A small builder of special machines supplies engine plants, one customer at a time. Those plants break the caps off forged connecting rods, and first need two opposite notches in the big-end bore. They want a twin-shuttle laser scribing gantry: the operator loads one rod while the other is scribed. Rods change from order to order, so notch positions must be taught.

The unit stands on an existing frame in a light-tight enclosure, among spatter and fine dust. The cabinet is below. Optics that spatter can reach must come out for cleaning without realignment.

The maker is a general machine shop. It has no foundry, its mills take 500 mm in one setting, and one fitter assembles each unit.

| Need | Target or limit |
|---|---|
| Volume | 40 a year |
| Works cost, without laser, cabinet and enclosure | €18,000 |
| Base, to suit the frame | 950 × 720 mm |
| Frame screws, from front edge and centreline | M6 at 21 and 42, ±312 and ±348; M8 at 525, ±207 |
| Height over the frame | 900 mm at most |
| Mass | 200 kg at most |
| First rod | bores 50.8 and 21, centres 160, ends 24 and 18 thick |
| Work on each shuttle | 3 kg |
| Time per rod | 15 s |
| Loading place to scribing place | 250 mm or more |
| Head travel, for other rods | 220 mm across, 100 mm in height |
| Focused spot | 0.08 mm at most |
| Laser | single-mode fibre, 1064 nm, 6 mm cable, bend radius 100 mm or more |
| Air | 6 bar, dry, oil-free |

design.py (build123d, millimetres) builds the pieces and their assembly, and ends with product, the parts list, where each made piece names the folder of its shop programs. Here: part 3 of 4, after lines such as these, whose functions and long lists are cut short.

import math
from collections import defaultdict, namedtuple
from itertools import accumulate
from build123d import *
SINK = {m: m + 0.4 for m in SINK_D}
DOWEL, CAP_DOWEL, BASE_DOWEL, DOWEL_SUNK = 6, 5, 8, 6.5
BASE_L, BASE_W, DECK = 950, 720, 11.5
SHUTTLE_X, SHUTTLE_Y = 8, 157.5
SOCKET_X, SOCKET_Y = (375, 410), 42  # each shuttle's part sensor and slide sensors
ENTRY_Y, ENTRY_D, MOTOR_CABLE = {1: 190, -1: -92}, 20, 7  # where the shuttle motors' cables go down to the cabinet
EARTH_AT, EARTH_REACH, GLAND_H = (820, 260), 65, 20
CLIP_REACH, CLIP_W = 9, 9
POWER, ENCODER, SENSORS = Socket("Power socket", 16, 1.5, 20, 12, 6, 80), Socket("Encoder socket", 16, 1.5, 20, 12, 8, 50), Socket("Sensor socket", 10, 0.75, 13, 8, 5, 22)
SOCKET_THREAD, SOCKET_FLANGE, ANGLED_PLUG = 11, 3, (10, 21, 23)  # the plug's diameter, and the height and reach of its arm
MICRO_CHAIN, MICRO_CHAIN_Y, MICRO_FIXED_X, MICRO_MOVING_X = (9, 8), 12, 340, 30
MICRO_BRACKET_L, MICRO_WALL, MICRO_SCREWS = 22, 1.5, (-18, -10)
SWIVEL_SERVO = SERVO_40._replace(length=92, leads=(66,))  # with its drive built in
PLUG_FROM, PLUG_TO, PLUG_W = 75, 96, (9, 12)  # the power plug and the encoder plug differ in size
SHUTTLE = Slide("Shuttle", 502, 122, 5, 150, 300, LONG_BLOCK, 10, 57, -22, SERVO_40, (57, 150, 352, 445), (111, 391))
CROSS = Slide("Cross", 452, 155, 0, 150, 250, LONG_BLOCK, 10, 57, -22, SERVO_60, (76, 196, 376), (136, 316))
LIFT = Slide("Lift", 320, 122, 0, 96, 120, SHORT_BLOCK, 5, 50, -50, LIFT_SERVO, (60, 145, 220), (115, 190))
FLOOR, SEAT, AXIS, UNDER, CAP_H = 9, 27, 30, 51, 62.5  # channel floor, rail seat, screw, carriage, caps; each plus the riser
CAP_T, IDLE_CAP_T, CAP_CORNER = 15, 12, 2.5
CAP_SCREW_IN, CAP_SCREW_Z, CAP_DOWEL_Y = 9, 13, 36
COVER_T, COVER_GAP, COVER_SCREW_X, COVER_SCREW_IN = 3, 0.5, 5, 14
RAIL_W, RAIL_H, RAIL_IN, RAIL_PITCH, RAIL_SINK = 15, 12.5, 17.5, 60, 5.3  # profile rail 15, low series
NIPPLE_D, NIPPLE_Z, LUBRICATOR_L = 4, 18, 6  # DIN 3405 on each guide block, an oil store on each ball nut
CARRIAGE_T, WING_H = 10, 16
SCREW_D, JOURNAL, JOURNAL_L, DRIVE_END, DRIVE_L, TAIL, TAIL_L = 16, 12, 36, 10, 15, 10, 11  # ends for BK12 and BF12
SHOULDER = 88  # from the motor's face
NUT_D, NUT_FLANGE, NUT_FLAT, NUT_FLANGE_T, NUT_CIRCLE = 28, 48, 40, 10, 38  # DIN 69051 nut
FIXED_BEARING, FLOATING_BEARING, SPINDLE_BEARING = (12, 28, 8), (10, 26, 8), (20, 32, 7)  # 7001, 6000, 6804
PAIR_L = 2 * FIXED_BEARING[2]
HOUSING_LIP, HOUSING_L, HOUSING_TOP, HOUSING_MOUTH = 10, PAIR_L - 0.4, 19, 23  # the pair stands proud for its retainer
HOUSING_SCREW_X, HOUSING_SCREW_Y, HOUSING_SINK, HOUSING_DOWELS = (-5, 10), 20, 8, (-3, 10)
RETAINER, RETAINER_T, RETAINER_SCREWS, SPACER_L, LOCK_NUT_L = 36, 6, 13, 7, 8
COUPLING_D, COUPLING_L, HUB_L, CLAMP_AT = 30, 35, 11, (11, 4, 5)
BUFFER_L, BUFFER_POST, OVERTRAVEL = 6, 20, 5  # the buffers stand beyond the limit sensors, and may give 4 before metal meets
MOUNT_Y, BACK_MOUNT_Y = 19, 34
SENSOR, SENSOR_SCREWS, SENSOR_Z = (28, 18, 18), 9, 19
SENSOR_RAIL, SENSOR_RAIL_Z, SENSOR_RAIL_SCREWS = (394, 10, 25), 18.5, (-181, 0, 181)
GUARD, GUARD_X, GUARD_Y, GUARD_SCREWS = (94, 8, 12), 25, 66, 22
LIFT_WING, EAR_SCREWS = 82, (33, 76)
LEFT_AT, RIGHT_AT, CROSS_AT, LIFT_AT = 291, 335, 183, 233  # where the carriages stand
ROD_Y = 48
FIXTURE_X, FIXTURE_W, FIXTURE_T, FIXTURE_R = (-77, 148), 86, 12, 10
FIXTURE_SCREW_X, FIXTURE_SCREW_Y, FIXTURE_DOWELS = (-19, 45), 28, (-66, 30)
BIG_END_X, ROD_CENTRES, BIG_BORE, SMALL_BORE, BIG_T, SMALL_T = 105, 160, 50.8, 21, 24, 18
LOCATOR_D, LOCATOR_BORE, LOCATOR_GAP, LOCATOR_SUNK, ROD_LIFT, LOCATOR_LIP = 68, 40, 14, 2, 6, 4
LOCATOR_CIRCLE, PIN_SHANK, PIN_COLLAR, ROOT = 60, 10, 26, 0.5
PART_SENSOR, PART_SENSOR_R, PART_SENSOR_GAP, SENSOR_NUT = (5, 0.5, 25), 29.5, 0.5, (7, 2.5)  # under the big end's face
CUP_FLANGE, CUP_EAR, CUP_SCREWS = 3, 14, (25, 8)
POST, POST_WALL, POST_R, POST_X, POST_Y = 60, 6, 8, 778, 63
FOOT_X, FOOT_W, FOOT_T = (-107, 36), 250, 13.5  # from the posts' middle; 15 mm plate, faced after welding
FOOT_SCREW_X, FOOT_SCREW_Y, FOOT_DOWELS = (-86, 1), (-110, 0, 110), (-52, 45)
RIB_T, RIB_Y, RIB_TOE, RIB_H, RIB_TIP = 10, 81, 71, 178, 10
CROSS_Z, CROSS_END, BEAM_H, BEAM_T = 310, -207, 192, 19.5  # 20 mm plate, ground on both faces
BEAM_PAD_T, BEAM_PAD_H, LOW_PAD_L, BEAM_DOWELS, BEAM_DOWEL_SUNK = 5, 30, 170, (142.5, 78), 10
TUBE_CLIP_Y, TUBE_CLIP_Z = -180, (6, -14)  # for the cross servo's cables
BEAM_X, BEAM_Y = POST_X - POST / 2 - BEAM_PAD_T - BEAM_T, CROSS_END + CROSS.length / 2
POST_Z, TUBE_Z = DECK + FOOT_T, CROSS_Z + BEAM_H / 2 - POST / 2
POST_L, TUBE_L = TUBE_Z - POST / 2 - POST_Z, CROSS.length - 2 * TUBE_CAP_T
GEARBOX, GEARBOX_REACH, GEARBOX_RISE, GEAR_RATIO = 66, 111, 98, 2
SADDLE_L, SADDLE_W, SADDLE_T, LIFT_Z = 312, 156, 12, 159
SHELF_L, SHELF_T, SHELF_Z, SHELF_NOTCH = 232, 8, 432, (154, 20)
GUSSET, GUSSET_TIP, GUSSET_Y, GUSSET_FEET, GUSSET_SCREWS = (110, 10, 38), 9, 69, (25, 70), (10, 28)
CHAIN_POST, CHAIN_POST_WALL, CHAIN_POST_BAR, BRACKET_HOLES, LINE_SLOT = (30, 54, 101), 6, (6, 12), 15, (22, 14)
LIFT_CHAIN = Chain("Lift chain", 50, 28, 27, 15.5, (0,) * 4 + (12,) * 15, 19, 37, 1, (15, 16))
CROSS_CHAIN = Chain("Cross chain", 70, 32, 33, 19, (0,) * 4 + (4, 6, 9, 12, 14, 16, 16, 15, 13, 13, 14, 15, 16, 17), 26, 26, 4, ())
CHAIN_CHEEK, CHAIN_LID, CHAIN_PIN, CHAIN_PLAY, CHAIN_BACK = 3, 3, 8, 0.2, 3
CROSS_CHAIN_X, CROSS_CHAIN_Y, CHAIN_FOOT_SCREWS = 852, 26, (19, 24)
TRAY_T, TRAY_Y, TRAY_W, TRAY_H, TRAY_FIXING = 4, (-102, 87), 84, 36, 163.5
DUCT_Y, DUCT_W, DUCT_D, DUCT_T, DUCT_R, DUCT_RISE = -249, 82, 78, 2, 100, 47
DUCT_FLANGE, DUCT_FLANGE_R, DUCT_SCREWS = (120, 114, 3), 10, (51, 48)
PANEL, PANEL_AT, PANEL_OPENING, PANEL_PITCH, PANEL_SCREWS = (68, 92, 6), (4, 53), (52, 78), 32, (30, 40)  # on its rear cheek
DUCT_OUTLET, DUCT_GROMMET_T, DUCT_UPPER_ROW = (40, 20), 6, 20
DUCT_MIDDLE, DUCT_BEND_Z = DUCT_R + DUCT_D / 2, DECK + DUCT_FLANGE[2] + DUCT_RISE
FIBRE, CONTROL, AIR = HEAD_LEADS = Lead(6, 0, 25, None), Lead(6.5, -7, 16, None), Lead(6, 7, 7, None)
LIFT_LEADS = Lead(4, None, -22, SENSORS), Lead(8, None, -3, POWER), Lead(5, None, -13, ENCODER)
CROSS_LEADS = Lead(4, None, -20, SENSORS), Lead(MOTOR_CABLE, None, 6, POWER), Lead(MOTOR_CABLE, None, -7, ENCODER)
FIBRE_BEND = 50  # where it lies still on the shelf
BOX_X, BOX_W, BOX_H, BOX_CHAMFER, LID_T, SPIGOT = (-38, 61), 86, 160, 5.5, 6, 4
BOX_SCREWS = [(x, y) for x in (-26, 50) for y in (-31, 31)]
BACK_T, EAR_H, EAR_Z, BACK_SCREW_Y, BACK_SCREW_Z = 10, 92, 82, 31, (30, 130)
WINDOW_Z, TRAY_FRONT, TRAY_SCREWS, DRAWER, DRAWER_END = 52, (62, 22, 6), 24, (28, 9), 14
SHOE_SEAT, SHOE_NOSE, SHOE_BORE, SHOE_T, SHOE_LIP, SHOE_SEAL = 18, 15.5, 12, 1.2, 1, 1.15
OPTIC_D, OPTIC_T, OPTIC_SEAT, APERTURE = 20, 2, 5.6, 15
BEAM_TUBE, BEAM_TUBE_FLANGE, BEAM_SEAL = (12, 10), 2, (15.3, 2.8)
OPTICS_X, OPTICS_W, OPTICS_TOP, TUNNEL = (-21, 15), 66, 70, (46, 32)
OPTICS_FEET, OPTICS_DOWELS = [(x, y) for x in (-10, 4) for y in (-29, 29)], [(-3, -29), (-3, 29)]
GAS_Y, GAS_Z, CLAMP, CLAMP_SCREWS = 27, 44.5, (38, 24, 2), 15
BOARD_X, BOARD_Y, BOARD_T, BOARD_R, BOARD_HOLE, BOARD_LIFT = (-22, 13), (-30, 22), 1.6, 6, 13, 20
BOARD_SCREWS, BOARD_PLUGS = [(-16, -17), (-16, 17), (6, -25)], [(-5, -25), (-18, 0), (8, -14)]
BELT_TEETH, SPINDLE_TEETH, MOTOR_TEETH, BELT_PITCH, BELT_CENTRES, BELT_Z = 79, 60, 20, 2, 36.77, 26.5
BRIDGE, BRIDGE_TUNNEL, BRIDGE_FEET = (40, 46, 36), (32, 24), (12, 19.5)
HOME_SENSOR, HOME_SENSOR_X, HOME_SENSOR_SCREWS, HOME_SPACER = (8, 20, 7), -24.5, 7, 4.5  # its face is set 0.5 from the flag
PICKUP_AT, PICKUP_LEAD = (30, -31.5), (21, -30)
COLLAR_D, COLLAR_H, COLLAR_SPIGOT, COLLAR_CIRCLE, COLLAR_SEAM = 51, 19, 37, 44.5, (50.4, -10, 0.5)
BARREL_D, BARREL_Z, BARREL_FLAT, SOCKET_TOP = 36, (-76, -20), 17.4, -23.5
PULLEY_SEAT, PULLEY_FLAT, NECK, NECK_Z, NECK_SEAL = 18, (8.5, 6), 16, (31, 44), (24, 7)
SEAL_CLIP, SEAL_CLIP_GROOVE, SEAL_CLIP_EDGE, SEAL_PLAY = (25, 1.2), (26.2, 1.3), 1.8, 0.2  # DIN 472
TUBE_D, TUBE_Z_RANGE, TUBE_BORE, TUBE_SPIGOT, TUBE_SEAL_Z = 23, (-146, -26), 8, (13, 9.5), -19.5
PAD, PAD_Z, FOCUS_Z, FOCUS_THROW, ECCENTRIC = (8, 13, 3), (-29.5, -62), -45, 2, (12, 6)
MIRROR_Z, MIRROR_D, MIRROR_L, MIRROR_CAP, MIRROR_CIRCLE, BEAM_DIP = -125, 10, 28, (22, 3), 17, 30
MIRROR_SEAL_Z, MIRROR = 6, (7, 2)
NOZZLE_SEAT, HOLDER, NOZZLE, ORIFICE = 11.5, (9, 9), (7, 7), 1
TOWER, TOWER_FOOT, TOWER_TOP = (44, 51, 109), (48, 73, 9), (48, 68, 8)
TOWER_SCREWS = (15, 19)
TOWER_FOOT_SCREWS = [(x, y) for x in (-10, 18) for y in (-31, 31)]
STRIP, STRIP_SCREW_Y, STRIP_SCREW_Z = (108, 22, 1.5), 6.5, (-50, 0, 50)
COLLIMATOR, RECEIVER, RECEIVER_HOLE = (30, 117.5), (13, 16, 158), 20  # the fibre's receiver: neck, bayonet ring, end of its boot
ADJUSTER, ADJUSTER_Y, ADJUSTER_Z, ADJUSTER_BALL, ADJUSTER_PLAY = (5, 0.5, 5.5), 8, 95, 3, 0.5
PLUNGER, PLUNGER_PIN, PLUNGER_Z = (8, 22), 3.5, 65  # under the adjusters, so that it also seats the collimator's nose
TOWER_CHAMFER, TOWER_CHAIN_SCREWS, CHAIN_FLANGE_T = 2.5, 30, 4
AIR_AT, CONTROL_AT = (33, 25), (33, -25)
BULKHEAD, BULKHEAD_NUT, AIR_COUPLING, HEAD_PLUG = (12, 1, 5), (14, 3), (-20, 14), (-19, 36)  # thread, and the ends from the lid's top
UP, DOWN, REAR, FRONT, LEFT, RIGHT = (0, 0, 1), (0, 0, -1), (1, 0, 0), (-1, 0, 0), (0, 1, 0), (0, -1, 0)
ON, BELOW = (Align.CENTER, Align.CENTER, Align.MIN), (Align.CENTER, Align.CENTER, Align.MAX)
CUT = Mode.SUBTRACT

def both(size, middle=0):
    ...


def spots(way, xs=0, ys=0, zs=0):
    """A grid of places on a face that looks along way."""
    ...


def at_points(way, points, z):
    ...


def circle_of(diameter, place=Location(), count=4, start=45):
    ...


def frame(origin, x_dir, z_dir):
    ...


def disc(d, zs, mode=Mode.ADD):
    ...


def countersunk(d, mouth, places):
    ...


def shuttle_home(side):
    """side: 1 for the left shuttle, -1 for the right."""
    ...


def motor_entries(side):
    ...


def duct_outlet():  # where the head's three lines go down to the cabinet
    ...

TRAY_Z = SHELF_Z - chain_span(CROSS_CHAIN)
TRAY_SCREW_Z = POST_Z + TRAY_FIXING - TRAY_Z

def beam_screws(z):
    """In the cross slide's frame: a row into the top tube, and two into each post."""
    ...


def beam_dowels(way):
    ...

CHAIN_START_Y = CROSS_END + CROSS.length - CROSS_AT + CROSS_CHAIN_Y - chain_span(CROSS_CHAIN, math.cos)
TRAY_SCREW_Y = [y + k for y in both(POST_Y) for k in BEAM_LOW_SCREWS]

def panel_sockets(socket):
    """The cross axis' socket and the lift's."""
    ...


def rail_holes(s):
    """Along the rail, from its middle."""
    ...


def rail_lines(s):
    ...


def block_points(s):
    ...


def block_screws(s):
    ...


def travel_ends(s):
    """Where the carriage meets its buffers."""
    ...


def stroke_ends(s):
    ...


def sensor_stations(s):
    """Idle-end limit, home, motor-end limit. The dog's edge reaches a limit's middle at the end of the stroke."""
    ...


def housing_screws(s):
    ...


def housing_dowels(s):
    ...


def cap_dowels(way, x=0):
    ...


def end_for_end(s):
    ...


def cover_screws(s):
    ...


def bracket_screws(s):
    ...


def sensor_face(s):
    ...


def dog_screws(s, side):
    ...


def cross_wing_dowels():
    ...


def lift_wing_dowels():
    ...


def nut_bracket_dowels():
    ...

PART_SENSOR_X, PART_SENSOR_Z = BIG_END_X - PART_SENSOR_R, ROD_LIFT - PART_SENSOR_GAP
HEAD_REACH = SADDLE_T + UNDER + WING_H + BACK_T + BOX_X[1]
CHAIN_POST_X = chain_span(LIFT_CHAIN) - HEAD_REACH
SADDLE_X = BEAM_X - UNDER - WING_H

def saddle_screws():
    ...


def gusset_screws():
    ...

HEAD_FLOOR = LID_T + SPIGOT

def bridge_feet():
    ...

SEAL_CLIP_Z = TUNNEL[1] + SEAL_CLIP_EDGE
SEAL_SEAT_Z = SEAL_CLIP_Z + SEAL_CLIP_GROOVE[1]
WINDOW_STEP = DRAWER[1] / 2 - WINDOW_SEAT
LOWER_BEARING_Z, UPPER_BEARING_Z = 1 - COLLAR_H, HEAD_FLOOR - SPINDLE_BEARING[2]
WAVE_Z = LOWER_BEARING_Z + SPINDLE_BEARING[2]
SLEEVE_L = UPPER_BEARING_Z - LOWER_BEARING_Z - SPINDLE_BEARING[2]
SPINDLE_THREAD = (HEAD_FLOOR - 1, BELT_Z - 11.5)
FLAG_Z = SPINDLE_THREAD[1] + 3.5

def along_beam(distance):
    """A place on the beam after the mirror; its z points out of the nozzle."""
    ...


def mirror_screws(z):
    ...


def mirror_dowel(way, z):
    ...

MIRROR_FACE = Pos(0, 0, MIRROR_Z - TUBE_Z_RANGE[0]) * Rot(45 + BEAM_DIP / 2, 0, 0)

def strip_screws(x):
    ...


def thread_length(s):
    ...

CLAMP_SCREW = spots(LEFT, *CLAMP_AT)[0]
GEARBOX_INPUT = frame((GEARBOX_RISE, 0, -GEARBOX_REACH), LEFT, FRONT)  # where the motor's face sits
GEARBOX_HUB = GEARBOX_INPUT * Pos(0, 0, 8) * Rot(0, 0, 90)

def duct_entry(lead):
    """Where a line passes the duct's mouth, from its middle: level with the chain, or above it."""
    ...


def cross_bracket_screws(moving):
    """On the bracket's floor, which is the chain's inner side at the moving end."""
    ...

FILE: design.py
def make_connecting_rod():
    """The work: a forged rod with its cap still on. The big end lies about z."""
    with BuildPart() as rod:
        with BuildSketch() as shank:
            with BuildLine():
                Polyline((-20, 31), (-20, 0), (-ROD_CENTRES, 0), (-ROD_CENTRES, 9), (-62, 13))
                TangentArc((-62, 13), (-20, 31), tangent=(98, 4))
            make_face()
            mirror(about=Plane.XZ)
        extrude(amount=7, both=True)
        for z, way in ((7, -1), (-7, 1)):  # the I section's two hollows
            with BuildSketch(Plane.XY.offset(z)) as hollow:
                Polygon((22 - ROD_CENTRES, -5), (-40, -9), (-40, 9), (22 - ROD_CENTRES, 5), align=None)
                fillet(hollow.vertices(), 4)
            extrude(amount=4 * way, mode=CUT)
        with BuildSketch(Plane.YZ):  # the bosses of the cap's bolts
            SlotOverall(86, 19)
        extrude(amount=21, both=True)
        disc(BIG_BORE + 16, both(BIG_T / 2))
        with Locations((-ROD_CENTRES, 0, 0)):
            Cylinder(SMALL_BORE / 2 + 6, SMALL_T)
            Cylinder(SMALL_BORE / 2, SMALL_T, mode=CUT)
        disc(BIG_BORE, both(BIG_T), CUT)
        for x, bore, thickness in ((0, BIG_BORE, BIG_T), (-ROD_CENTRES, SMALL_BORE, SMALL_T)):
            countersunk(bore, bore + 2, spots(UP, x, 0, thickness / 2) + spots(DOWN, x, 0, -thickness / 2))
        with Locations(*spots(REAR, 21, both(34))):
            Cylinder(7, 3, align=ON)
            Cylinder(5.5, 12, align=ON)
    return rod.part


# ---------------------------------------------------------------- putting it together

places, bodies = defaultdict(list), defaultdict(list, frame=[])
joins, joints, stops, loops, couples, drives, cables = [], [], [], [], [], [], []
HERE = Location()


def point(place, at=(0, 0, 0)):
    return [round(v, 4) for v in (place * Pos(*at)).position]


def heading(place, way=UP):
    return [round(v, 6) for v in (place * Pos(*way)).position - place.position]


class Bench:
    """A unit that is built in its own frame: notes each copy's place and body, and the order of the steps."""

    def __init__(self, name, home=HERE, body="frame", steps=None):
        self.name, self.home, self.body, self.steps = name, home, body, [] if steps is None else steps

    def at(self, place=HERE, body=None):
        return Bench(self.name, self.home * place, body or self.body, self.steps)

    def aside(self, name, place=HERE, body=None):
        return Bench(name, self.home * place, body or self.body)

    def copy(self, piece, place, body=None):
        places[piece].append(self.home * place)
        bodies[body or self.body].append(name := f"{piece}-{len(places[piece])}")
        return name

    def step(self, names, way, travel):
        self.steps.append({"put": names, "in_place": way} if isinstance(way, str) else {"put": names, "from": heading(self.home, way), "travel": travel})
        return names

    def put(self, piece, where=(HERE,), way=UP, travel=60, body=None):
        return self.step([self.copy(piece, place, body) for place in where], way, travel)

    def unit(self, parts, place=HERE, way=UP, travel=60):
        """A bought unit: its pieces, each with the body that carries it."""
        return self.step([self.copy(piece, place, body) for piece, body in parts.items()], way, travel)

    def drive(self, piece, where, sunk=0, travel=40):
        """Screws and pins, which go in along their own axis."""
        return self.put(piece, [place * Pos(0, 0, -sunk) for place in where], heading(where[0]), travel)

    def dowels(self, piece, where, depth, into):
        # an m6 pin that is tapped into an H7 hole is a transition fit
        joins.extend([pin, into, "press"] for pin in self.drive(piece, where, depth))

    def take(self, other, way=UP, travel=100):
        self.steps.append({"group": other.name, "steps": other.steps})
        self.step(["@" + other.name], way, travel)

    def joint(self, name, kind, moves, at=(0, 0, 0), axis=UP, **more):
        joints.append({"name": name, "type": kind, "on": self.body, "moves": moves, "at": point(self.home, at), "axis": heading(self.home, axis), **more})

    def via(self, *points):
        """Points of a cable's way, each with its direction."""
        return [[self.body, point(self.home, at), heading(self.home, tuple(Vector(way).normalized()))] for at, way in points]

    def bent(self, radius, *corners):
        """A cable's way from corner to corner, with a bend of this radius at each."""
        corners = [Vector(corner) for corner in corners]
        ways = [(b - a).normalized() for a, b in zip(corners, corners[1:])]
        points = [(corners[0], ways[0])]
        for corner, before, after in zip(corners[1:], ways, ways[1:]):
            half = math.radians(before.get_angle(after)) / 2
            reach, crown = radius * math.tan(half), corner + (after - before).normalized() * radius * (1 / math.cos(half) - 1)
            points += [(corner - before * reach, before), (crown, before + after), (corner + after * reach, after)]
        points.append((corners[-1], ways[-1]))
        return self.via(*[this for this, following in zip(points, points[1:]) if (following[0] - this[0]).length > 1], points[-1])


def weld(one, *others):
    joins.extend([one, other, "weld"] for other in others)


def cable(d, finish, *runs):
    cables.append({"d": d, "finish": finish, "through": sum(runs, [])})


def fit_servo(bench, name, v, turns, leads=True):
    """Puts a servo on the face that is bench's z = 0, its shaft pointing along +z."""
    parts = {f"{name} servo": None, f"{name} servo shaft": turns} | ({f"{name} servo leads": None} if leads else {})
    case, shaft, *_ = bench.unit(parts, way=DOWN)
    bench.drive(f"Cap screw M{v.screw}x{4 * v.screw - 4}", circle_of(v.circle, spots(DOWN, 0, 0, -v.flange)[0]), travel=20)
    return case, shaft


def fit_ball_screw(bench, s, name, at, body):
    """The screw with its nut, bearings and coupling is built aside, then lowered into the channel."""
    turns, carriage = f"{name} screw", f"{name} carriage"
    shoulder = s.length - SHOULDER
    line = bench.aside(f"{name} screw set", Pos(shoulder, 0, AXIS + s.riser))
    shaft = line.at(frame((0, 0, 0), LEFT, REAR), turns)
    flange = Pos(0, 0, at + s.nut_at - shoulder)
    screw, nut = shaft.step([shaft.copy(f"{s.name} ball screw", HERE), shaft.copy(f"{s.name} ball nut", flange, carriage)], UP, 60)
    bracket = line.aside(f"{name} nut bracket", Pos(at + s.nut_at - shoulder, 0, 0), carriage)
    bracket.dowels("Dowel 5x12", nut_bracket_dowels(), 6, *bracket.put("Nut bracket"))
    line.take(bracket, FRONT, at + 20)
    shaft.at(flange, carriage).drive("Cap screw M5x16", circle_of(NUT_CIRCLE, Pos(0, 0, NUT_FLANGE_T)))
    line.put("Bearing block", way=REAR)
    for z in (0, FIXED_BEARING[2]):
        shaft.unit({"Fixed bearing outer": bench.body, "Fixed bearing inner": None}, Pos(0, 0, z))
    retainer = shaft.at(Pos(0, 0, PAIR_L), bench.body)
    retainer.put("Bearing retainer")
    retainer.drive("Cap screw M3x12", spots(UP, both(RETAINER_SCREWS), both(RETAINER_SCREWS), RETAINER_T))
    shaft.put("Bearing spacer", [Pos(0, 0, PAIR_L)])
    shaft.put("Lock nut", [Pos(0, 0, PAIR_L + SPACER_L)])
    tail = Pos(0, 0, -thread_length(s) - FLOATING_BEARING[2])
    shaft.unit({"Floating bearing outer": bench.body, "Floating bearing inner": None}, tail, DOWN)
    shaft.put("Circlip", [tail * Pos(0, 0, -1)], DOWN)
    near = Pos(0, 0, JOURNAL_L + 1) * Rot(0, 0, 90)
    far = near * Pos(0, 0, COUPLING_L) * Rot(0, 0, -90) * Rot(0, 180, 0)
    hubs = [shaft.copy(f"Coupling hub {DRIVE_END}", near), shaft.copy(f"Coupling hub {s.servo.shaft}", far)]
    shaft.step([*hubs, shaft.copy("Coupling spider", near)], UP, 60)
    shaft.drive("Cap screw M3x10", [near * CLAMP_SCREW])
    joins.append([hubs[0], screw, "clamp"])
    bench.dowels("Dowel 5x12", housing_dowels(s), 6, body)
    bench.take(line)
    bench.drive("Cap screw M4x40", spots(UP, housing_screws(s), both(HOUSING_SCREW_Y), AXIS + s.riser + HOUSING_TOP), HOUSING_SINK, 60)
    line.joint(turns, "hinge", turns, (FIXED_BEARING[2], 0, 0), REAR)
    couples.append({"follows": turns, "drive": name, "ratio": -360 / s.lead, "between": [screw, nut], "unit": True})

    def couple(driver):
        """Tightens the free hub from above, once the driving shaft is in it."""
        bench.at(bench.home.inverse() * shaft.home, turns).drive("Cap screw M3x10", [far * CLAMP_SCREW])
        joins.append([hubs[1], driver, "clamp"])

    return couple


def build_slide(bench, s, name, at, turned_round=False):
    """Body, guides, screw and caps. Gives the body, the step that couples the drive, and the two buffers."""
    seat, buffer_z = SEAT + s.riser, UNDER + s.riser + CARRIAGE_T / 2
    body, = bench.put(f"{s.name} body", [end_for_end(s) if turned_round else HERE])
    bench.put(f"{s.name} rail", [Pos(s.length / 2, y, seat) for y in rail_lines(s)])
    bench.drive("Cap screw M4x16", spots(UP, [s.length / 2 + x for x in rail_holes(s)], rail_lines(s), seat + RAIL_H), RAIL_SINK)
    for x, y in block_points(s):
        block, end = bench.at(Pos(at + x, y, seat), f"{name} carriage"), math.copysign(1, x)
        port, = spots((end, 0, 0), end * s.block.length / 2, 0, NIPPLE_Z)  # it is reached through the slide's open side
        parts = {"guide block": HERE, "block seals": HERE, "grease nipple": port}
        _, seals, nipple = block.step([block.copy(f"{s.name} {part}", place) for part, place in parts.items()], REAR, s.length - at - x + 30)
        joins.append([nipple, seals, "press"])
    couple = fit_ball_screw(bench, s, name, at, body)
    buffers = []
    for piece, place, thickness in (("idle cap", Pos(CAP_T, 0, 0) * Rot(0, 0, 180), IDLE_CAP_T), ("motor cap", Pos(s.length - CAP_T, 0, 0), CAP_T)):
        end = bench.at(place)
        if piece == "motor cap":  # the idle cap is located by the screw's bearing
            end.dowels("Dowel 5x12", cap_dowels(REAR), 6, body)
        end.put(f"{s.name} {piece}", way=REAR)
        end.drive("Cap screw M6x20", spots(REAR, thickness, both(s.width / 2 - CAP_SCREW_IN), CAP_SCREW_Z), SINK[6])
        post = BUFFER_POST if s is LIFT and piece == "idle cap" else 0
        if post:
            end.drive("Buffer post", spots(FRONT, 0, 0, buffer_z))
        buffers += end.drive("Buffer", spots(FRONT, -post, 0, buffer_z), travel=12)
    near, far = travel_ends(s)
    bench.joint(name, "slide", f"{name} carriage", (at, 0, UNDER + s.riser), REAR, range=[near - at, far - at])  # from buffer to buffer
    return body, couple, buffers


def close_slide(bench, s, name, at, side, piece, buffers):
    """Carriage and cover. Gives a bench on the carriage's underside, and the carriage."""
    under, mover = Pos(at, 0, UNDER + s.riser), f"{name} carriage"
    table = bench.aside(f"{name} table", under, mover)
    carriage, = table.put(piece)
    table.put("Sensor dog", [Pos(0, dog_screws(s, side)[0][1], 0)], DOWN)
    table.drive("Cap screw M4x10", at_points(UP, dog_screws(s, side), CARRIAGE_T), SINK[4])
    if s is SHUTTLE:
        table.put("Guard bar", [Pos(GUARD_X, -side * GUARD_Y, 0)], DOWN)
        table.drive("Cap screw M3x12", spots(UP, both(GUARD_SCREWS, GUARD_X), -side * GUARD_Y, CARRIAGE_T), SINK[3])
        fit_micro_bracket(table.at(frame((MICRO_MOVING_X, side * (SHUTTLE_Y - MICRO_CHAIN_Y), 0), REAR, DOWN)))
    bench.take(table)
    table = bench.at(under, mover)
    table.drive("Cap screw M4x12", at_points(UP, bracket_screws(s), CARRIAGE_T), SINK[4])
    table.drive("Cap screw M4x10", at_points(UP, block_screws(s), CARRIAGE_T), SINK[4])
    # Before the cover goes on, the screw is set in line: the nut's screws are eased, the carriage is run to the motor end and
    # back, and they are tightened; the idle cap's screws are eased meanwhile, and tightened last, with the carriage at that end.
    bench.put(f"{s.name} cover", [Pos(0, 0, CAP_H + s.riser)], travel=90)
    bench.drive("Button screw M3x8", at_points(UP, cover_screws(s), CAP_H + s.riser + COVER_T))
    stops.extend({"joint": name, "at": end - at, "between": [carriage, buffer]} for end, buffer in zip(travel_ends(s), buffers))
    return table, carriage


def fit_sensors(bench, s, side):
    """Gives the point where the sensors' cable leaves the last of them."""
    stations, y, z = sensor_stations(s), side * (sensor_face(s) + SENSOR[1] / 2), SENSOR_Z + s.riser
    for x in stations:
        seat = bench.at(frame((x, side * sensor_face(s), z), (-side, 0, 0), (0, side, 0)))
        seat.put("Slide sensor", travel=30)
        seat.drive("Cap screw M3x25", spots(UP, both(SENSOR_SCREWS), 0, SENSOR[1]), travel=28)
    for a, b in zip(stations, stations[1:]):  # each sensor has a lead of its own, and the three share a sleeve
        cable(4, BLACK, bench.via(((a + SENSOR[0] / 2, y, z), REAR), ((b - SENSOR[0] / 2, y, z), REAR)))
    return point(bench.home, (stations[-1] + SENSOR[0] / 2, y, z))


def motor_face(s, leads):
    return frame((s.length, 0, AXIS + s.riser), leads, FRONT)


def plug_ends(bench, v):
    return [point(bench.home, (PLUG_TO, 0, -z)) for z in v.leads]


def thrust(torque, s):
    """Newtons from N m at the screw, which is 90% efficient."""
    return round(torque * 2 * math.pi * 0.9 / (s.lead / 1000))


def fit_fixture(table, carriage, name, side):
    top = Pos(0, side * (SHUTTLE_Y - ROD_Y), CARRIAGE_T + FIXTURE_T)
    fixture = table.aside(f"{name} fixture", top)
    plate, = fixture.put("Fixture plate")
    pin, = fixture.put("Small-end pin", [Pos(BIG_END_X - ROD_CENTRES, 0, 0)])
    joins.append([pin, plate, "press"])
    locators = fixture.put("Big-end locator", [Pos(BIG_END_X, 0, -LOCATOR_SUNK) * Rot(0, 0, a) for a in (0, 180)])
    fixture.drive("Cap screw M4x12", circle_of(LOCATOR_CIRCLE, spots(DOWN, BIG_END_X, 0, -FIXTURE_T)[0]), SINK[4])
    fixture.put("Part sensor", [Pos(PART_SENSOR_X, 0, PART_SENSOR_Z)], DOWN)  # it sees only a big end that lies on its rest
    fixture.drive("Sensor nut", spots(DOWN, PART_SENSOR_X, 0, -FIXTURE_T))
    cup = fixture.at(Pos(BIG_END_X, 0, -FIXTURE_T))
    cup.put("Dross cup", way=DOWN)
    cup.drive("Button screw M4x10", spots(DOWN, CUP_SCREWS[0], both(CUP_SCREWS[1]), -CUP_FLANGE))
    seat = table.at(top)
    seat.dowels("Dowel 8x16", spots(UP, FIXTURE_DOWELS[0], both(FIXTURE_DOWELS[1])), FIXTURE_T + DOWEL_SUNK, carriage)
    table.take(fixture)
    seat.drive("Cap screw M6x14", spots(UP, FIXTURE_SCREW_X, both(FIXTURE_SCREW_Y)), SINK[6])
    return seat, [pin, *locators]

def fit_shuttle(shop, side, at, leads):
    s, hand, inward = SHUTTLE, "left" if side > 0 else "right", -side
    name = f"{hand} shuttle"
    bench = shop.aside(name + " slide", shuttle_home(side))
    _, couple, buffers = build_slide(bench, s, name, at, turned_round=side > 0)
    motor = bench.at(motor_face(s, leads))
    case, shaft = fit_servo(motor, s.name, s.servo, f"{name} screw")
    couple(shaft)
    drives.append({"joint": name, "by": [case, shaft], "rated": thrust(0.32, s), "peak": thrust(0.95, s), "speed": 300, "brake": False})
    rail = bench.at(Pos(s.length / 2, inward * (s.width + SENSOR_RAIL[1]) / 2, SENSOR_RAIL_Z) * Rot(0, 0, 180 * (side > 0)))
    rail.put("Sensor rail", way=LEFT)
    rail.drive("Cap screw M4x12", spots(LEFT, SENSOR_RAIL_SCREWS, SENSOR_RAIL[1] / 2), SINK[4])
    sensors = fit_sensors(bench, s, inward)
    deck = shop.at(shuttle_home(side))
    deck.dowels("Dowel 8x16", spots(UP, s.dowels), DOWEL_SUNK, "Base plate-1")
    deck.take(bench)
    deck.drive("Cap screw M6x16", spots(UP, s.mounts, both(MOUNT_Y), FLOOR + s.riser), SINK[6], 70)
    table, carriage = close_slide(deck, s, name, at, inward, f"{hand.title()} carriage", buffers)
    seat, rests = fit_fixture(table, carriage, name, inward)
    wire_part_sensor(shop, side, at, seat)
    wire_shuttle(shop, side, sensors)
    return seat, rests


def fit_clip(bench, d, place):
    bench.drive(f"Cable clip {d}", [place], travel=15)
    bench.drive("Button screw M4x8", [place], -2, 15)


def fit_micro_bracket(bench):
    bench.put("Micro chain bracket", travel=15)
    bench.drive("Button screw M3x8", spots(UP, MICRO_SCREWS, 0, MICRO_WALL), travel=20)


def fit_deck(shop):
    for side in (1, -1):
        shop.drive("Connector", [frame((x, side * SOCKET_Y, DECK), way, UP) for x, way in zip(SOCKET_X, (FRONT, REAR))])
        fit_micro_bracket(shop.at(Pos(MICRO_FIXED_X, side * MICRO_CHAIN_Y, DECK)))
        joins.extend([grommet, "Base plate-1", "press"] for grommet in shop.drive("Deck grommet", motor_entries(side), DECK))


def wire_part_sensor(shop, side, at, seat):
    """Its lead turns into a small energy chain under the carriage, and out of it to a socket on the deck."""
    (_, height, reach), thickness = ANGLED_PLUG, MICRO_CHAIN[1]
    under, lane, start = -FIXTURE_T - CARRIAGE_T, side * (MICRO_CHAIN_Y - ROD_Y), MICRO_MOVING_X - MICRO_BRACKET_L - 10
    cable(3, BLACK, seat.bent(9, (PART_SENSOR_X, 0, PART_SENSOR_Z - PART_SENSOR[2]), (PART_SENSOR_X, 0, under - 8), (start, 0, under - 5),
                              (start, lane, under - 5), (MICRO_MOVING_X, lane, under - 5)))
    y, low, high = side * MICRO_CHAIN_Y, DECK + thickness / 2, seat.home.position.Z + under - thickness / 2
    turn = MICRO_FIXED_X + 10 + (at - travel_ends(SHUTTLE)[0] + high - low) / 2
    cable(thickness, "#48494b plastic", seat.via(((MICRO_MOVING_X, lane, under - thickness / 2), REAR)),
          shop.bent((high - low) / 2, (MICRO_FIXED_X, y, high), (turn, y, high), (turn, y, low), (MICRO_FIXED_X, y, low))[1:])
    end = MICRO_FIXED_X - MICRO_BRACKET_L - 10
    cable(3, BLACK, shop.bent(9, (MICRO_FIXED_X, y, DECK + 5), (end, y, DECK + 5), (end, side * SOCKET_Y, DECK + 5),
                              (SOCKET_X[0] - reach - 8, side * SOCKET_Y, DECK + height), (SOCKET_X[0] - reach, side * SOCKET_Y, DECK + height)))


def wire_shuttle(shop, side, sensors):
    """The slide's sensors go to a socket on the deck. The motor's two cables come up from the cabinet to its own plugs."""
    (x, y, z), (_, height, reach) = sensors, ANGLED_PLUG
    cable(4, BLACK, shop.bent(12, sensors, (x + 14, y, z), (x + 14, side * SOCKET_Y, DECK + height), (SOCKET_X[1] + reach, side * SOCKET_Y, DECK + height)))
    axis, low, plug = DECK + AXIS + SHUTTLE.riser, DECK + MOTOR_CABLE / 2, PLUG_TO - 6
    for entry, width in zip(motor_entries(side), PLUG_W):  # from angled plugs
        x, y, _ = entry.position
        if side > 0:
            way = (SHUTTLE_Y + width / 2, axis + plug), (y, axis + plug)
        else:
            way = (-SHUTTLE_Y - plug, axis - width / 2), (-SHUTTLE_Y - plug, low), (-SHUTTLE_Y, low), (y, DECK + 30)
        cable(MOTOR_CABLE, BLACK, shop.bent(3 * MOTOR_CABLE, *[(x, *corner) for corner in way], (x, y, 0)))


def fit_earth(shop):
    """The protective conductor has a screw of its own, on a spot that is masked from paint."""
    stud = shop.at(Pos(*EARTH_AT, DECK))
    stud.drive("Gland", spots(UP, EARTH_REACH))
    stud.put("Earth lug")
    stud.drive("Button screw M6x10", spots(UP, 0, 0, 1))
    x, top = EARTH_REACH, GLAND_H + 12
    cable(4, "#8fb52a plastic", stud.bent(12, (11, 0, 3.2), (x - 24, 0, 3.2), (x - 24, 0, top), (x, 0, top), (x, 0, -8)))


CROSS_HOME = frame((BEAM_X, CROSS_END + CROSS.length, CROSS_Z), RIGHT, FRONT)


def fit_column(shop):
    """Fillet welded; then its foot and pads are milled square to each other, and it is drilled and painted."""
    column = shop.aside("column", Pos(POST_X, 0, 0))
    foot, = column.put("Column foot", [Pos(0, 0, DECK)])
    posts = column.put("Column post", [Pos(0, y, POST_Z) for y in both(POST_Y)])
    ribs = column.put("Column rib", [frame((-POST / 2, y + RIB_T / 2, POST_Z), REAR, RIGHT) for y in both(RIB_Y)], FRONT)
    tube, = column.put("Top tube", [Pos(0, BEAM_Y, TUBE_Z)])
    for way in (LEFT, RIGHT):
        weld(tube, *column.put("Tube cap", spots(way, 0, BEAM_Y + way[1] * TUBE_L / 2, TUBE_Z), way))
    for post, rib in zip(posts, ribs):
        weld(post, foot, tube)
        weld(rib, foot, post)
    face = column.at(column.home.inverse() * CROSS_HOME)
    pad, = face.put("Top pad")
    weld(pad, tube)
    weld(*face.put("Lower pad"), *posts)
    face.dowels("Dowel 8x20", beam_dowels(UP), BEAM_DOWEL_SUNK, pad)
    shop.take(column)
    top = shop.at(Pos(POST_X, 0, POST_Z))
    top.dowels("Dowel 8x16", spots(UP, FOOT_DOWELS[0], both(FOOT_DOWELS[1])), FOOT_T + DOWEL_SUNK, "Base plate-1")
    top.drive("Cap screw M8x16", spots(UP, FOOT_SCREW_X, FOOT_SCREW_Y), SINK[8])
    tray = shop.at(Pos(POST_X + POST / 2, 0, TRAY_Z))
    tray.put("Chain tray", way=REAR)
    tray.drive("Button screw M5x10", spots(REAR, TRAY_T, TRAY_SCREW_Y, TRAY_SCREW_Z))


def fit_cross(shop):
    s, name = CROSS, "cross"
    bench = shop.aside("cross slide", CROSS_HOME)
    body, couple, buffers = build_slide(bench, s, name, CROSS_AT)
    gearbox = bench.at(motor_face(s, LEFT))
    parts = [gearbox.copy("Gearbox", HERE), gearbox.copy("Gearbox output", HERE, "cross screw"), gearbox.copy("Gearbox input", GEARBOX_HUB, "cross rotor")]
    _, output, pinion = gearbox.step(parts, DOWN, 60)
    for place in circle_of(s.servo.circle, spots(DOWN, 0, 0, -s.servo.flange)[0]):  # each is laid into its flute from the side
        moves = (0, 0, -18), (2 * place.position.X, 2 * place.position.Y, 0)
        gearbox.steps.append({"put": [gearbox.copy("Cap screw M5x16", place)], "path": [heading(gearbox.home, move) for move in moves]})
    motor = gearbox.at(GEARBOX_INPUT)
    case, shaft = fit_servo(motor, s.name, s.servo, "cross rotor")
    gearbox.at(GEARBOX_HUB, "cross rotor").drive("Cap screw M3x10", [CLAMP_SCREW], travel=50)
    joins.append([pinion, shaft, "clamp"])
    couple(output)
    motor.joint("cross rotor", "hinge", "cross rotor")
    couples.append({"follows": "cross rotor", "drive": "cross screw", "ratio": GEAR_RATIO, "between": [pinion, output], "unit": True})
    geared = GEAR_RATIO * 0.95
    drives.append({"joint": name, "by": [case, shaft], "rated": thrust(1.27 * geared, s), "peak": thrust(3.8 * geared, s), "speed": 250, "brake": False})
    bench.dowels("Dowel 6x16", spots(DOWN, s.dowels, BACK_MOUNT_Y), 9, body)
    bench.put("Beam plate", way=DOWN)
    bench.drive("Cap screw M6x25", spots(DOWN, s.mounts, both(BACK_MOUNT_Y), -BEAM_T), SINK[6])
    shop.take(bench, FRONT)  # it hangs on the two dowels while its screws are started
    bench = shop.at(bench.home)
    bench.drive("Cap screw M6x25", beam_screws(0), SINK[6])
    table, carriage = close_slide(bench, s, name, CROSS_AT, -1, "Cross carriage", buffers)
    table.dowels("Dowel 6x16", cross_wing_dowels(), 9, carriage)
    return [fit_sensors(bench, s, -1), *plug_ends(motor, s.servo)]


HEAD_Y = CROSS_END + CROSS.length - CROSS_AT
HEAD = Pos(SADDLE_X - HEAD_REACH, HEAD_Y, LIFT_Z + LIFT_AT - EAR_Z)
SHELF = Pos(SADDLE_X, HEAD_Y, SHELF_Z)


def fit_lift(shop):
    s, name = LIFT, "lift"
    bench = shop.aside("lift slide", frame((SADDLE_X - SADDLE_T, HEAD_Y, LIFT_Z), UP, FRONT), "cross carriage")
    body, couple, buffers = build_slide(bench, s, name, LIFT_AT)
    motor = bench.at(motor_face(s, DOWN))
    case, shaft = fit_servo(motor, s.name, s.servo, "lift screw")
    couple(shaft)
    drives.append({"joint": name, "by": [case, shaft], "rated": thrust(0.64, s), "peak": thrust(1.9, s), "speed": 200, "brake": True})
    bench.dowels("Dowel 6x16", spots(DOWN, s.dowels, BACK_MOUNT_Y), 9, body)
    bench.put("Saddle", way=DOWN)
    bench.drive("Cap screw M6x16", spots(DOWN, s.mounts, both(BACK_MOUNT_Y), -SADDLE_T), SINK[6])
    shelf = shop.aside("shelf", SHELF, bench.body)
    shelf.put("Shelf")
    shelf.put("Gusset", [Pos(0, y, 0) for y in both(GUSSET_Y)])
    shelf.drive("Cap screw M5x16", spots(DOWN, GUSSET_FEET, both(GUSSET_Y), -SHELF_T))
    post, = shelf.put("Chain post", [Pos(CHAIN_POST_X, 0, 0)])
    joins.append([*shelf.put("Shelf grommet", [Pos(CHAIN_POST_X, 0, CHAIN_POST[2])]), post, "press"])
    shelf.drive("Cap screw M5x14", spots(DOWN, both(8, CHAIN_POST_X), 0, -SHELF_T))
    bench.take(shelf, DOWN)
    bench.drive("Cap screw M5x16", gusset_screws(), SINK[5], 30)
    shop.take(bench, FRONT, 250)
    bench = shop.at(bench.home, bench.body)
    bench.drive("Cap screw M6x20", saddle_screws(), SINK[6])
    table, carriage = close_slide(bench, s, name, LIFT_AT, 1, "Lift carriage", buffers)
    table.dowels("Dowel 5x12", lift_wing_dowels(), 7, carriage)
    return [fit_sensors(bench, s, 1), *plug_ends(motor, s.servo)]


def fit_spindle(head):
    head.put("Collar", way=DOWN)
    head.drive("Cap screw M3x12", circle_of(COLLAR_CIRCLE, Pos(0, 0, HEAD_FLOOR)), SINK[3])
    spindle, bearing = head.at(body="spindle"), {"Spindle bearing outer": None, "Spindle bearing inner": "spindle"}
    head.put("Wave washer", [Pos(0, 0, WAVE_Z)], DOWN)
    head.unit(bearing, Pos(0, 0, LOWER_BEARING_Z), DOWN)
    spindle.put("Spindle", way=DOWN, travel=80)
    spindle.put("Spindle sleeve", [Pos(0, 0, UPPER_BEARING_Z - SLEEVE_L)])
    head.unit(bearing, Pos(0, 0, UPPER_BEARING_Z))
    spindle.put("Spindle nut", [Pos(0, 0, HEAD_FLOOR)])  # with threadlocker, like every screw on a carriage or a shaft
    spindle.put("Spindle pulley", [Pos(0, 0, SPINDLE_THREAD[1]) * Rot(0, 0, 180)])
    spindle.drive("Set screw M3x4", spots(RIGHT, 0, -PULLEY_FLAT[0] - 4, FLAG_Z))  # sunk in the hub, out of the sensor's reach
    spindle.drive("Cap screw M3x8", spots(FRONT, 0.01 - PULLEY_SEAT / 2 - 8, 0, FLAG_Z))  # the second set screw: its head stands out as the one home flag
    tube = spindle.aside("nozzle tube")
    tube.dowels("Dowel 2x6", mirror_dowel(DOWN, TUBE_Z_RANGE[0]), 3.5, *tube.put("Nozzle tube"))
    tube.put("Tube seal", [Pos(0, 0, TUBE_SEAL_Z)])
    plug = tube.aside("mirror plug", Pos(0, 0, TUBE_Z_RANGE[0]))
    joins.append([*plug.put("Mirror plug"), *plug.drive("Tip mirror", [MIRROR_FACE], MIRROR[1]), "glue"])
    plug.put("Mirror seal", [Pos(0, 0, MIRROR_SEAL_Z)])
    tube.take(plug, DOWN)
    tube.drive("Cap screw M2x6", mirror_screws(TUBE_Z_RANGE[0] - MIRROR_CAP[1]))
    tube.drive("Nozzle holder", [along_beam(NOZZLE_SEAT)])
    tube.drive("Nozzle", [along_beam(NOZZLE_SEAT + HOLDER[1])])
    spindle.take(tube, DOWN)
    side = spindle.at(frame((0, -BARREL_D / 2, FOCUS_Z), REAR, RIGHT))
    eccentric, = side.drive("Focus eccentric", [HERE], ECCENTRIC[1])
    side.dowels("Dowel 3x8", [Pos(FOCUS_THROW, 0, 0)], 8.2, eccentric)
    pads = [frame((0, -BARREL_FLAT, z), REAR, RIGHT) for z in PAD_Z]
    spindle.drive("Focus pad", pads)
    spindle.drive("Countersunk screw M3x12", pads, -PAD[2])
    spindle.drive("Set screw M3x6", spots(REAR, 0, 0, FOCUS_Z - 4), -TUBE_D / 2 - 5.98)
    head.joint("swivel", "hinge", "spindle", range=[-5, 185])  # the controller's range


def fit_swivel_drive(head):
    bridge = head.aside("swivel drive", Pos(BELT_CENTRES, 0, HEAD_FLOOR))
    face = frame((0, 0, BRIDGE[2]), RIGHT, DOWN)
    case, shaft = bridge.unit({"Swivel servo": None, "Swivel servo shaft": "swivel rotor"}, face)
    hub = bridge.at(frame((0, 0, BELT_Z + 11.5 - HEAD_FLOOR), REAR, DOWN), "swivel rotor")
    hub.put("Motor pulley")
    for way in (REAR, LEFT):
        hub.drive("Set screw M3x4", spots(way, 0, 0, 3.5), -SWIVEL_SERVO.shaft / 2 - 4)
    bridge.put("Motor bridge", way=DOWN)
    bridge.drive("Cap screw M4x12", circle_of(SWIVEL_SERVO.circle, Pos(0, 0, BRIDGE[2] + SWIVEL_SERVO.flange)), travel=20)
    head.take(bridge, REAR)
    head.put("Belt", [Pos(0, 0, BELT_Z)], "wound")  # endless: it comes in round the motor's pulley and is rolled onto the other
    head.drive("Cap screw M3x12", at_points(DOWN, bridge_feet(), 0), SINK[3])
    bridge.joint("swivel rotor", "hinge", "swivel rotor", (0, 0, BRIDGE[2]))
    couples.append({"follows": "swivel rotor", "drive": "swivel", "between": ["Motor pulley-1", "Spindle pulley-1"], "belt": "Belt-1"})
    drives.append({"joint": "swivel", "by": [case, shaft], "rated": 0.9, "peak": 1.5, "speed": 180, "brake": False})  # the peak is limited for the belt


def fit_optics(head):
    head.dowels("Dowel 3x8", at_points(UP, OPTICS_DOWELS, HEAD_FLOOR), 4, "Head floor-1")
    block = head.aside("optics block")
    joins.append([*block.put("Optics block"), *block.put("Neck seal", [Pos(0, 0, SEAL_SEAT_Z + SEAL_PLAY)], DOWN), "press"])
    block.put("Seal circlip", [Pos(0, 0, SEAL_CLIP_Z)], DOWN)
    head.take(block)
    head.drive("Cap screw M3x12", at_points(DOWN, OPTICS_FEET, 0), SINK[3])
    head.drive("Set screw M3x3", spots(LEFT, 0, OPTICS_W / 2, GAS_Z))  # set in thread sealant, it plugs the cross drilling
    top = head.at(Pos(0, 0, OPTICS_TOP))
    top.put("Push-in fitting", [Pos(0, GAS_Y, 0)])
    top.put("Lens", [Pos(0, 0, -OPTIC_SEAT)])
    top.put("Optic seal", [Pos(0, 0, (OPTIC_T - OPTIC_SEAT - BEAM_TUBE_FLANGE) / 2)])
    top.put("Beam tube")
    top.put("Lens clamp", travel=100)
    top.drive("Button screw M3x8", spots(UP, 0, both(CLAMP_SCREWS), CLAMP[2]))
    top.drive("Board standoff", at_points(UP, BOARD_SCREWS, 0))
    top.put("Head board", [Pos(0, 0, BOARD_LIFT)], travel=80)
    top.drive("Button screw M3x8", at_points(UP, BOARD_SCREWS, BOARD_LIFT + BOARD_T))


def fit_window(head):
    drawer = head.aside("window tray", Pos(0, 0, WINDOW_Z))
    drawer.put("Window drawer")
    drawer.put("Window shoe")
    drawer.put("Window seal", [Pos(0, 0, WINDOW_STEP - SHOE_SEAL / 2)])
    drawer.put("Window", [Pos(0, 0, WINDOW_STEP)])
    drawer.put("Window ring", [Pos(0, 0, WINDOW_STEP + OPTIC_T)])
    drawer.drive("Tray front", [frame((BOX_X[0], 0, 0), LEFT, FRONT)])
    drawer.drive("Button screw M3x12", spots(FRONT, BOX_X[0] - TRAY_FRONT[2]))
    head.take(drawer, FRONT)
    head.drive("Button screw M3x12", spots(FRONT, BOX_X[0] - TRAY_FRONT[2], both(TRAY_SCREWS), WINDOW_Z))


def fit_tower(head):
    post = head.aside("collimator post", Pos(0, 0, BOX_H + TOWER_FOOT[2]))
    post.put("Collimator post")
    post.put("Post foot", [Pos(0, 0, -TOWER_FOOT[2])], DOWN)
    post.drive("Cap screw M4x12", spots(DOWN, *map(both, TOWER_SCREWS), -TOWER_FOOT[2]), SINK[4])
    head.take(post)
    post = head.at(Pos(0, 0, BOX_H + TOWER_FOOT[2]))
    post.drive("Cap screw M4x10", at_points(UP, TOWER_FOOT_SCREWS, 0), SINK[4])
    head.put("Collimator", [Pos(0, 0, BOX_H)], travel=140)
    ball = math.sqrt(((COLLIMATOR[0] + ADJUSTER_BALL) / 2) ** 2 - ADJUSTER_Y ** 2)
    post.drive("Adjusting screw", spots(FRONT, -ball, both(ADJUSTER_Y), ADJUSTER_Z))  # they move the focus by up to 1 each way
    post.drive("Spring plunger", spots(REAR, COLLIMATOR[0] / 2, 0, PLUNGER_Z))
    post.drive("Front strip", [frame((STRIP[2] - TOWER[0] / 2, 0, TOWER[2] / 2), UP, FRONT)])
    post.drive("Cap screw M2x5", strip_screws(-TOWER[0] / 2))
    post.put("Post top", [Pos(0, 0, TOWER[2])])
    post.drive("Cap screw M4x12", spots(UP, *map(both, TOWER_SCREWS), TOWER[2] + TOWER_TOP[2]), SINK[4])


def fit_home_sensor(head):
    foot = head.at(Pos(HOME_SENSOR_X, 0, HEAD_FLOOR))
    foot.put("Sensor spacer", spots(UP, 0, both(HOME_SENSOR_SCREWS)))
    foot.put("Home sensor", [Pos(0, 0, HOME_SPACER)], FRONT)
    foot.drive("Cap screw M3x16", spots(UP, 0, both(HOME_SENSOR_SCREWS), HOME_SPACER + HOME_SENSOR[2]), SINK[3])


def fit_lid(head):
    """Air line and control cable unplug here. With the two nuts off, the lid lifts away from the hose and the wires inside."""
    lid = head.aside("head lid", Pos(0, 0, BOX_H))
    lid.put("Head lid")
    for piece, at in (("Air coupling", AIR_AT), ("Head connector", CONTROL_AT)):
        lid.put(piece, [Pos(*at, 0)], DOWN)
        lid.put("Bulkhead nut", [Pos(*at, 0)])
    head.take(lid)
    lid = head.at(Pos(0, 0, BOX_H))
    lid.drive("Cap screw M3x10", at_points(UP, BOX_SCREWS, 0), SINK[3])
    lid.put("Beam tube seal", [Pos(0, 0, 1 - BEAM_SEAL[1])])


def fit_head(shop):
    """Built upward from its floor on a clean bench; the box is lowered over the works."""
    head = shop.aside("head", HEAD, "lift carriage")
    floor, = head.put("Head floor")
    joins.append([*head.put("Lead sleeve", [Pos(*PICKUP_LEAD, 0)]), floor, "press"])
    fit_spindle(head)
    fit_home_sensor(head)
    fit_swivel_drive(head)
    fit_optics(head)
    head.put("Touch pickup", [Pos(*PICKUP_AT, 0)], DOWN)
    head.drive("Cap screw M3x10", spots(DOWN, *PICKUP_AT, -8), SINK[3])
    head.put("Head box", travel=150)
    head.drive("Cap screw M3x10", at_points(DOWN, BOX_SCREWS, 0), SINK[3])
    fit_window(head)
    fit_lid(head)
    fit_tower(head)
    back = head.at(Pos(BOX_X[1], 0, 0))
    back.put("Back plate", way=REAR)
    back.drive("Cap screw M5x16", spots(REAR, BACK_T, both(BACK_SCREW_Y), BACK_SCREW_Z), SINK[5])
    shop.take(head, FRONT)
    shop.at(back.home, head.body).drive("Button screw M5x20", spots(FRONT, 0, both(EAR_SCREWS[1]), both(EAR_SCREWS[0], EAR_Z)))


def fit_duct(shop):
    joins.append([*shop.put("Outlet grommet", [duct_outlet()]), "Base plate-1", "press"])
    foot = shop.at(Pos(CROSS_CHAIN_X, DUCT_Y, DECK))
    duct = foot.aside("duct")
    flange, = duct.put("Duct flange")

    def wall(x):
        return frame((x, DUCT_MIDDLE, DUCT_BEND_Z - DECK), RIGHT, FRONT)

    cheeks = duct.put("Duct rear cheek", [wall(DUCT_W / 2)]) + duct.put("Duct front cheek", [wall(DUCT_T - DUCT_W / 2)])
    weld(flange, *cheeks)  # TIG corner seams, ground flush
    for piece, way in (("Duct inner skin", LEFT), ("Duct outer skin", RIGHT)):
        weld(*duct.put(piece, [wall(DUCT_W / 2 - DUCT_T)], way, 200), flange, *cheeks)
    foot.take(duct, travel=40)
    foot.drive("Button screw M5x12", spots(UP, *map(both, DUCT_SCREWS), DUCT_FLANGE[2]), travel=20)


def close_duct(shop):
    """Once the lines are drawn in: the wired connector plate, and the split grommet round them."""
    panel = shop.aside("connector plate", frame((CROSS_CHAIN_X + DUCT_W / 2, DUCT_Y + PANEL_AT[0], DECK + PANEL_AT[1]), LEFT, REAR))
    panel.put("Connector plate")
    for socket in (POWER, ENCODER, SENSORS):
        panel.drive(socket.name, panel_sockets(socket))
    shop.take(panel, REAR)
    shop.at(panel.home).drive("Cap screw M3x10", spots(UP, *map(both, PANEL_SCREWS), PANEL[2]))
    grommet = shop.copy("Duct grommet", Pos(CROSS_CHAIN_X, DUCT_Y + DUCT_MIDDLE, DUCT_BEND_Z + DUCT_MIDDLE))
    shop.steps.append({"put": [grommet], "path": [[0, DUCT_GROMMET_T + 1, 0], [DUCT_W + 20, 0, 0]]})
    joins.append([grommet, "Duct rear cheek-1", "glue"])


def fit_chain(bench, c, end_body, fit_brackets):
    """Lays a chain from its fixed pivot, bench's origin. The first links never leave their run. Gives a bench on each link."""
    links, link = [], bench
    for k, bend in enumerate(c.bends):
        body = bench.body if k < c.lying else f"{c.name.lower()} link {k + 1}"
        if k >= c.lying:
            link.joint(body, "hinge", body, axis=RIGHT, range=[-CHAIN_BACK - bend, c.most - bend])
        links.append(link.at(Rot(0, -bend, 0), body))
        link = links[-1].at(Pos(c.pitch, 0, 0))
    end = link.at(body=end_body)
    fit_brackets(bench, end)  # the lines are tied to a comb on each bracket
    for k, link in enumerate(links):  # each fork is sprung over the pins before it
        link.put(f"{c.name} open link" if k in c.opened else f"{c.name} link", way="opened")
    loops.append({"between": [links[-1].body, end_body], "at": point(end.home), "axis": heading(end.home, RIGHT)})
    return links


def fit_cross_brackets(fixed, moving):
    fixed.put("Cross chain fixed bracket", travel=40)
    fixed.drive("Button screw M4x8", cross_bracket_screws(False), travel=35)
    moving.put("Cross chain moving bracket", way=DOWN, travel=40)
    moving.drive("Button screw M4x10", cross_bracket_screws(True), travel=50)


def fit_lift_brackets(fixed, moving):
    fixed.put("Lift chain fixed bracket", way=REAR, travel=40)
    fixed.drive("Button screw M4x10", spots(REAR, CHAIN_LID - LIFT_CHAIN.first, both(BRACKET_HOLES)), travel=35)
    moving.put("Lift chain moving bracket", way=FRONT, travel=40)
    moving.drive("Button screw M4x12", spots(REAR, LIFT_CHAIN.last + TOWER_TOP[2], both(TOWER_CHAIN_SCREWS)), travel=20)


def down_chain(links, c, lane):
    """A cable's way from a chain's moving end to its fixed end."""
    return [p for link in links[::-1] for p in link.via(((c.pitch / 2, lane, 0), FRONT))]


def down_duct(shop, lead):
    """Through the duct's grommet and round its bend to a socket. The head's lines go on between the sockets, down to the cabinet."""
    bend, (x, z) = shop.at(Pos(CROSS_CHAIN_X, DUCT_Y + DUCT_MIDDLE, DUCT_BEND_Z)), duct_entry(lead)
    radius, floor = DUCT_MIDDLE - PANEL_AT[0] + PANEL_PITCH / 2 * ((lead in CROSS_LEADS) - (lead in LIFT_LEADS)), DECK - DUCT_BEND_Z
    mouth = bend.via(*[((x, y, DUCT_MIDDLE + z), RIGHT) for y in (8, -DUCT_GROMMET_T)])
    if not lead.socket:
        return mouth + [p for angle in (45, 90) for p in bend.at(Rot(angle, 0, 0)).via(((x, 0, radius), RIGHT))] + bend.via(((x, -radius, floor), DOWN), ((x, -radius, floor - DECK), DOWN))
    arc, row = [point(Rot(angle, 0, 0), (x, 0, radius)) for angle in (5, 30, 55)], floor + lead.socket.row
    return mouth + bend.bent(3 * lead.d, *arc, (x, -radius, row), (DUCT_W / 2 + PANEL[2] - SOCKET_THREAD, -radius, row))[1:]


def wire_head(head):
    """From the lid's socket to the plugs of the servo and the board, and the two sensors' leads."""
    (x, y), socket, board = CONTROL_AT, BOX_H + HEAD_PLUG[0], OPTICS_TOP + BOARD_LIFT + BOARD_T
    cable(5, BLACK, head.via(((x + 2, y, socket), DOWN), ((x + 2, y, HEAD_FLOOR + BRIDGE[2] + SWIVEL_SERVO.leads[0] + 5), DOWN)))
    cable(3, BLACK, head.bent(12, (x - 3, y, socket), (x - 3, y, socket - 15), (*BOARD_PLUGS[0], socket - 15), (*BOARD_PLUGS[0], board)))
    cable(1.6, BLACK, head.via(((HOME_SENSOR_X, 0, HEAD_FLOOR + HOME_SPACER + HOME_SENSOR[2]), UP), *[((HOME_SENSOR_X, 17, WINDOW_Z + z), UP) for z in (-6, 9)],
                               ((-29, 0, board + 8), UP), ((-23.5, 0, board + 14), REAR), ((*BOARD_PLUGS[1], board + 8), DOWN), ((*BOARD_PLUGS[1], board), DOWN)))
    cable(1.6, BLACK, head.bent(8, (*PICKUP_LEAD, 0), (*PICKUP_LEAD, board + 14), (*BOARD_PLUGS[2], board + 14), (*BOARD_PLUGS[2], board)))


def wire_gantry(shop, cross_plugs, lift_plugs):
    head, shelf = shop.at(HEAD, "lift carriage"), shop.at(SHELF, "cross carriage")
    cross_links = fit_chain(shop.at(frame((CROSS_CHAIN_X, CHAIN_START_Y, TRAY_Z + CROSS_CHAIN.height / 2), LEFT, UP)), CROSS_CHAIN, shelf.body, fit_cross_brackets)
    lift_links = fit_chain(shelf.at(frame((CHAIN_POST_X, 0, CHAIN_POST[2] + LIFT_CHAIN.first), UP, FRONT)), LIFT_CHAIN, head.body, fit_lift_brackets)
    mouth, window = CROSS_CHAIN_X - SADDLE_X, CHAIN_POST[2] - CHAIN_POST_BAR[1]

    def to_base(lead):
        return down_chain(cross_links, CROSS_CHAIN, -lead.lane) + down_duct(shop, lead)

    def down_post(lead, links):
        return down_chain(links, LIFT_CHAIN, lead.arch) + shelf.via(((CHAIN_POST_X, lead.arch, CHAIN_POST[2]), DOWN))

    x, z = mouth + FIBRE.lane, CROSS_CHAIN.height / 2
    cable(FIBRE.d, "yellow plastic", head.via(((0, 0, BOX_H + RECEIVER[2]), UP)), down_post(FIBRE, lift_links),
          shelf.bent(FIBRE_BEND, (CHAIN_POST_X, 0, window), (CHAIN_POST_X, 0, z + 3), (x, -38, z + 2), (x, 32, z)), to_base(FIBRE))
    cable(AIR.d, "blue plastic", head.bent(20, (0, GAS_Y, OPTICS_TOP + 4), (0, GAS_Y, OPTICS_TOP + 31), (*AIR_AT, BOX_H - 32), (*AIR_AT, BOX_H - 7)))
    for lead, colour, (x, y), start, out in ((AIR, "blue", AIR_AT, 1, -26), (CONTROL, "#e4e4e2", CONTROL_AT, HEAD_PLUG[1], -33)):
        lane = mouth + lead.lane  # straight up from the lid into the arch; on the shelf, under the fibre
        cable(lead.d, f"{colour} plastic", head.bent(20, (x, y, BOX_H + start), (x, y, 345), (x, y / 2, 390)), down_post(lead, lift_links[:LIFT_CHAIN.opened[0]]),
              shelf.bent(20, (CHAIN_POST_X, lead.arch, window), (CHAIN_POST_X, lead.arch, 11.5), (170, out, 11.5), (lane, out, 11.5), (lane, 6, 11.5)), to_base(lead))
    wire_head(head)

    drops = (((-31, 70, 47), (8, 62, 47), (50, 47, 2)), ((80, 0, 79), (80, 35, 4)), ((70, 0, 147), (70, 42, 100), (70, 42, 2.5)))
    for lead, plug, drop, (x, out) in zip(LIFT_LEADS, lift_plugs, drops, ((148, -13), (135, -25), (142, -18))):
        (_, y, z), lane = drop[-1], mouth + lead.lane  # along the shelf, past the post and round into the chain
        cable(lead.d, BLACK, shelf.bent(3 * lead.d, Vector(plug) - SHELF.position, *drop, (x, y, z), (x, out, z), (lane, out, z), (lane, 10, 8)), to_base(lead))

    rear, level = POST_X + POST / 2 + MOTOR_CABLE / 2 + 1, DUCT_BEND_Z + DUCT_MIDDLE + DUCT_UPPER_ROW
    (x, y, z), column = cross_plugs[0], CROSS_CHAIN_X + CROSS_LEADS[0].lane  # under the beam, and round the right post
    cable(4, BLACK, shop.bent(12, (x, y, z), (x, y - 16, z), (x + 8, y - 16, 200), (760, y - 16, 200), (790, -101, level), (column, -88, level), (column, -106, level)),
          down_duct(shop, CROSS_LEADS[0])[1:])
    for lead, (x, y, z), screw in zip(CROSS_LEADS[1:], cross_plugs[1:], TUBE_CLIP_Z[::-1]):
        column, clip = CROSS_CHAIN_X + lead.lane, TUBE_Z + screw + CLIP_REACH
        fit_clip(shop, lead.d, frame((POST_X + POST / 2, TUBE_CLIP_Y, TUBE_Z + screw), LEFT, REAR))
        cable(lead.d, BLACK, shop.bent(3 * lead.d, (x, y, z), (rear, y, z), (rear, TUBE_CLIP_Y - 55, clip), (rear, TUBE_CLIP_Y + 20, clip), (column, -77, clip - 80),
                                       (column, -77, level), (column, -98, level)), down_duct(shop, lead))


def build():
    shop = Bench("machine")
    shop.put("Base plate")
    fit_deck(shop)
    fit_earth(shop)
    seats = [fit_shuttle(shop, 1, LEFT_AT, UP), fit_shuttle(shop, -1, RIGHT_AT, RIGHT)]
    fit_column(shop)
    fit_duct(shop)
    cross_plugs, lift_plugs = fit_cross(shop), fit_lift(shop)
    fit_head(shop)
    wire_gantry(shop, cross_plugs, lift_plugs)
    close_duct(shop)
    for seat, rests in seats:
        rod, = seat.put("Connecting rod", [Pos(BIG_END_X, 0, ROD_LIFT + BIG_T / 2)], travel=25)
        joins.extend([rod, rest, "rests"] for rest in rests)
    return shop.steps


def scribing(name, at, y):
    """One rod: in, over the bore, down one side, half a turn, down the other, and out."""
    top, bottom = (ROD_TOP - TIP[2] + k for k in (2, -BIG_T - 1))
    return [{"move": {name: HEAD.position.X - SHUTTLE_X - BIG_END_X - at, "cross": HEAD_Y - y}, "seconds": 0.9},
            {"move": {"lift": top}, "seconds": 0.4}, {"move": {"lift": bottom}, "seconds": 0.6, "steady": True},
            {"move": {"lift": top}, "seconds": 0.2}, {"move": {"swivel": 180 * (y < 0)}, "seconds": 1},
            {"move": {"lift": bottom}, "seconds": 0.6, "steady": True}, {"move": {"lift": 0}, "seconds": 0.5},
            {"move": {name: stroke_ends(SHUTTLE)[0] + 2 - at}, "seconds": 1}]


TIP = point(HEAD * along_beam(NOZZLE_SEAT + HOLDER[1] + NOZZLE[1]))
ROD_TOP = DECK + UNDER + SHUTTLE.riser + CARRIAGE_T + FIXTURE_T + ROD_LIFT + BIG_T

ALUMINIUM, STEEL, SHEET, STAINLESS = "aluminium 6061-T6", "mild steel S235", "steel DC01", "stainless steel 304"
SHAFT_STEEL, TOOL_STEEL, COPPER, PTFE = "steel C45", "tool steel O1", "copper", "PTFE"
GREY, CHARCOAL, WHITE, BRIGHT, BLACKENED, BLACK = "#62676e paint", "#4a4a4b paint", "#f1f1ee paint", "aluminium", "blackened steel", "black rubber"


def made(material, finish, *names):
    return {name: {"folder": name.lower().replace(" ", "_").replace("-", "_"), "material": material, "finish": finish} for name in names}


def bought(name, material, finish, grams, *threads, **more):
    return {"bought": name, "material": material, "finish": finish, "grams": grams, **({"threads": list(threads)} if threads else {}), **more}
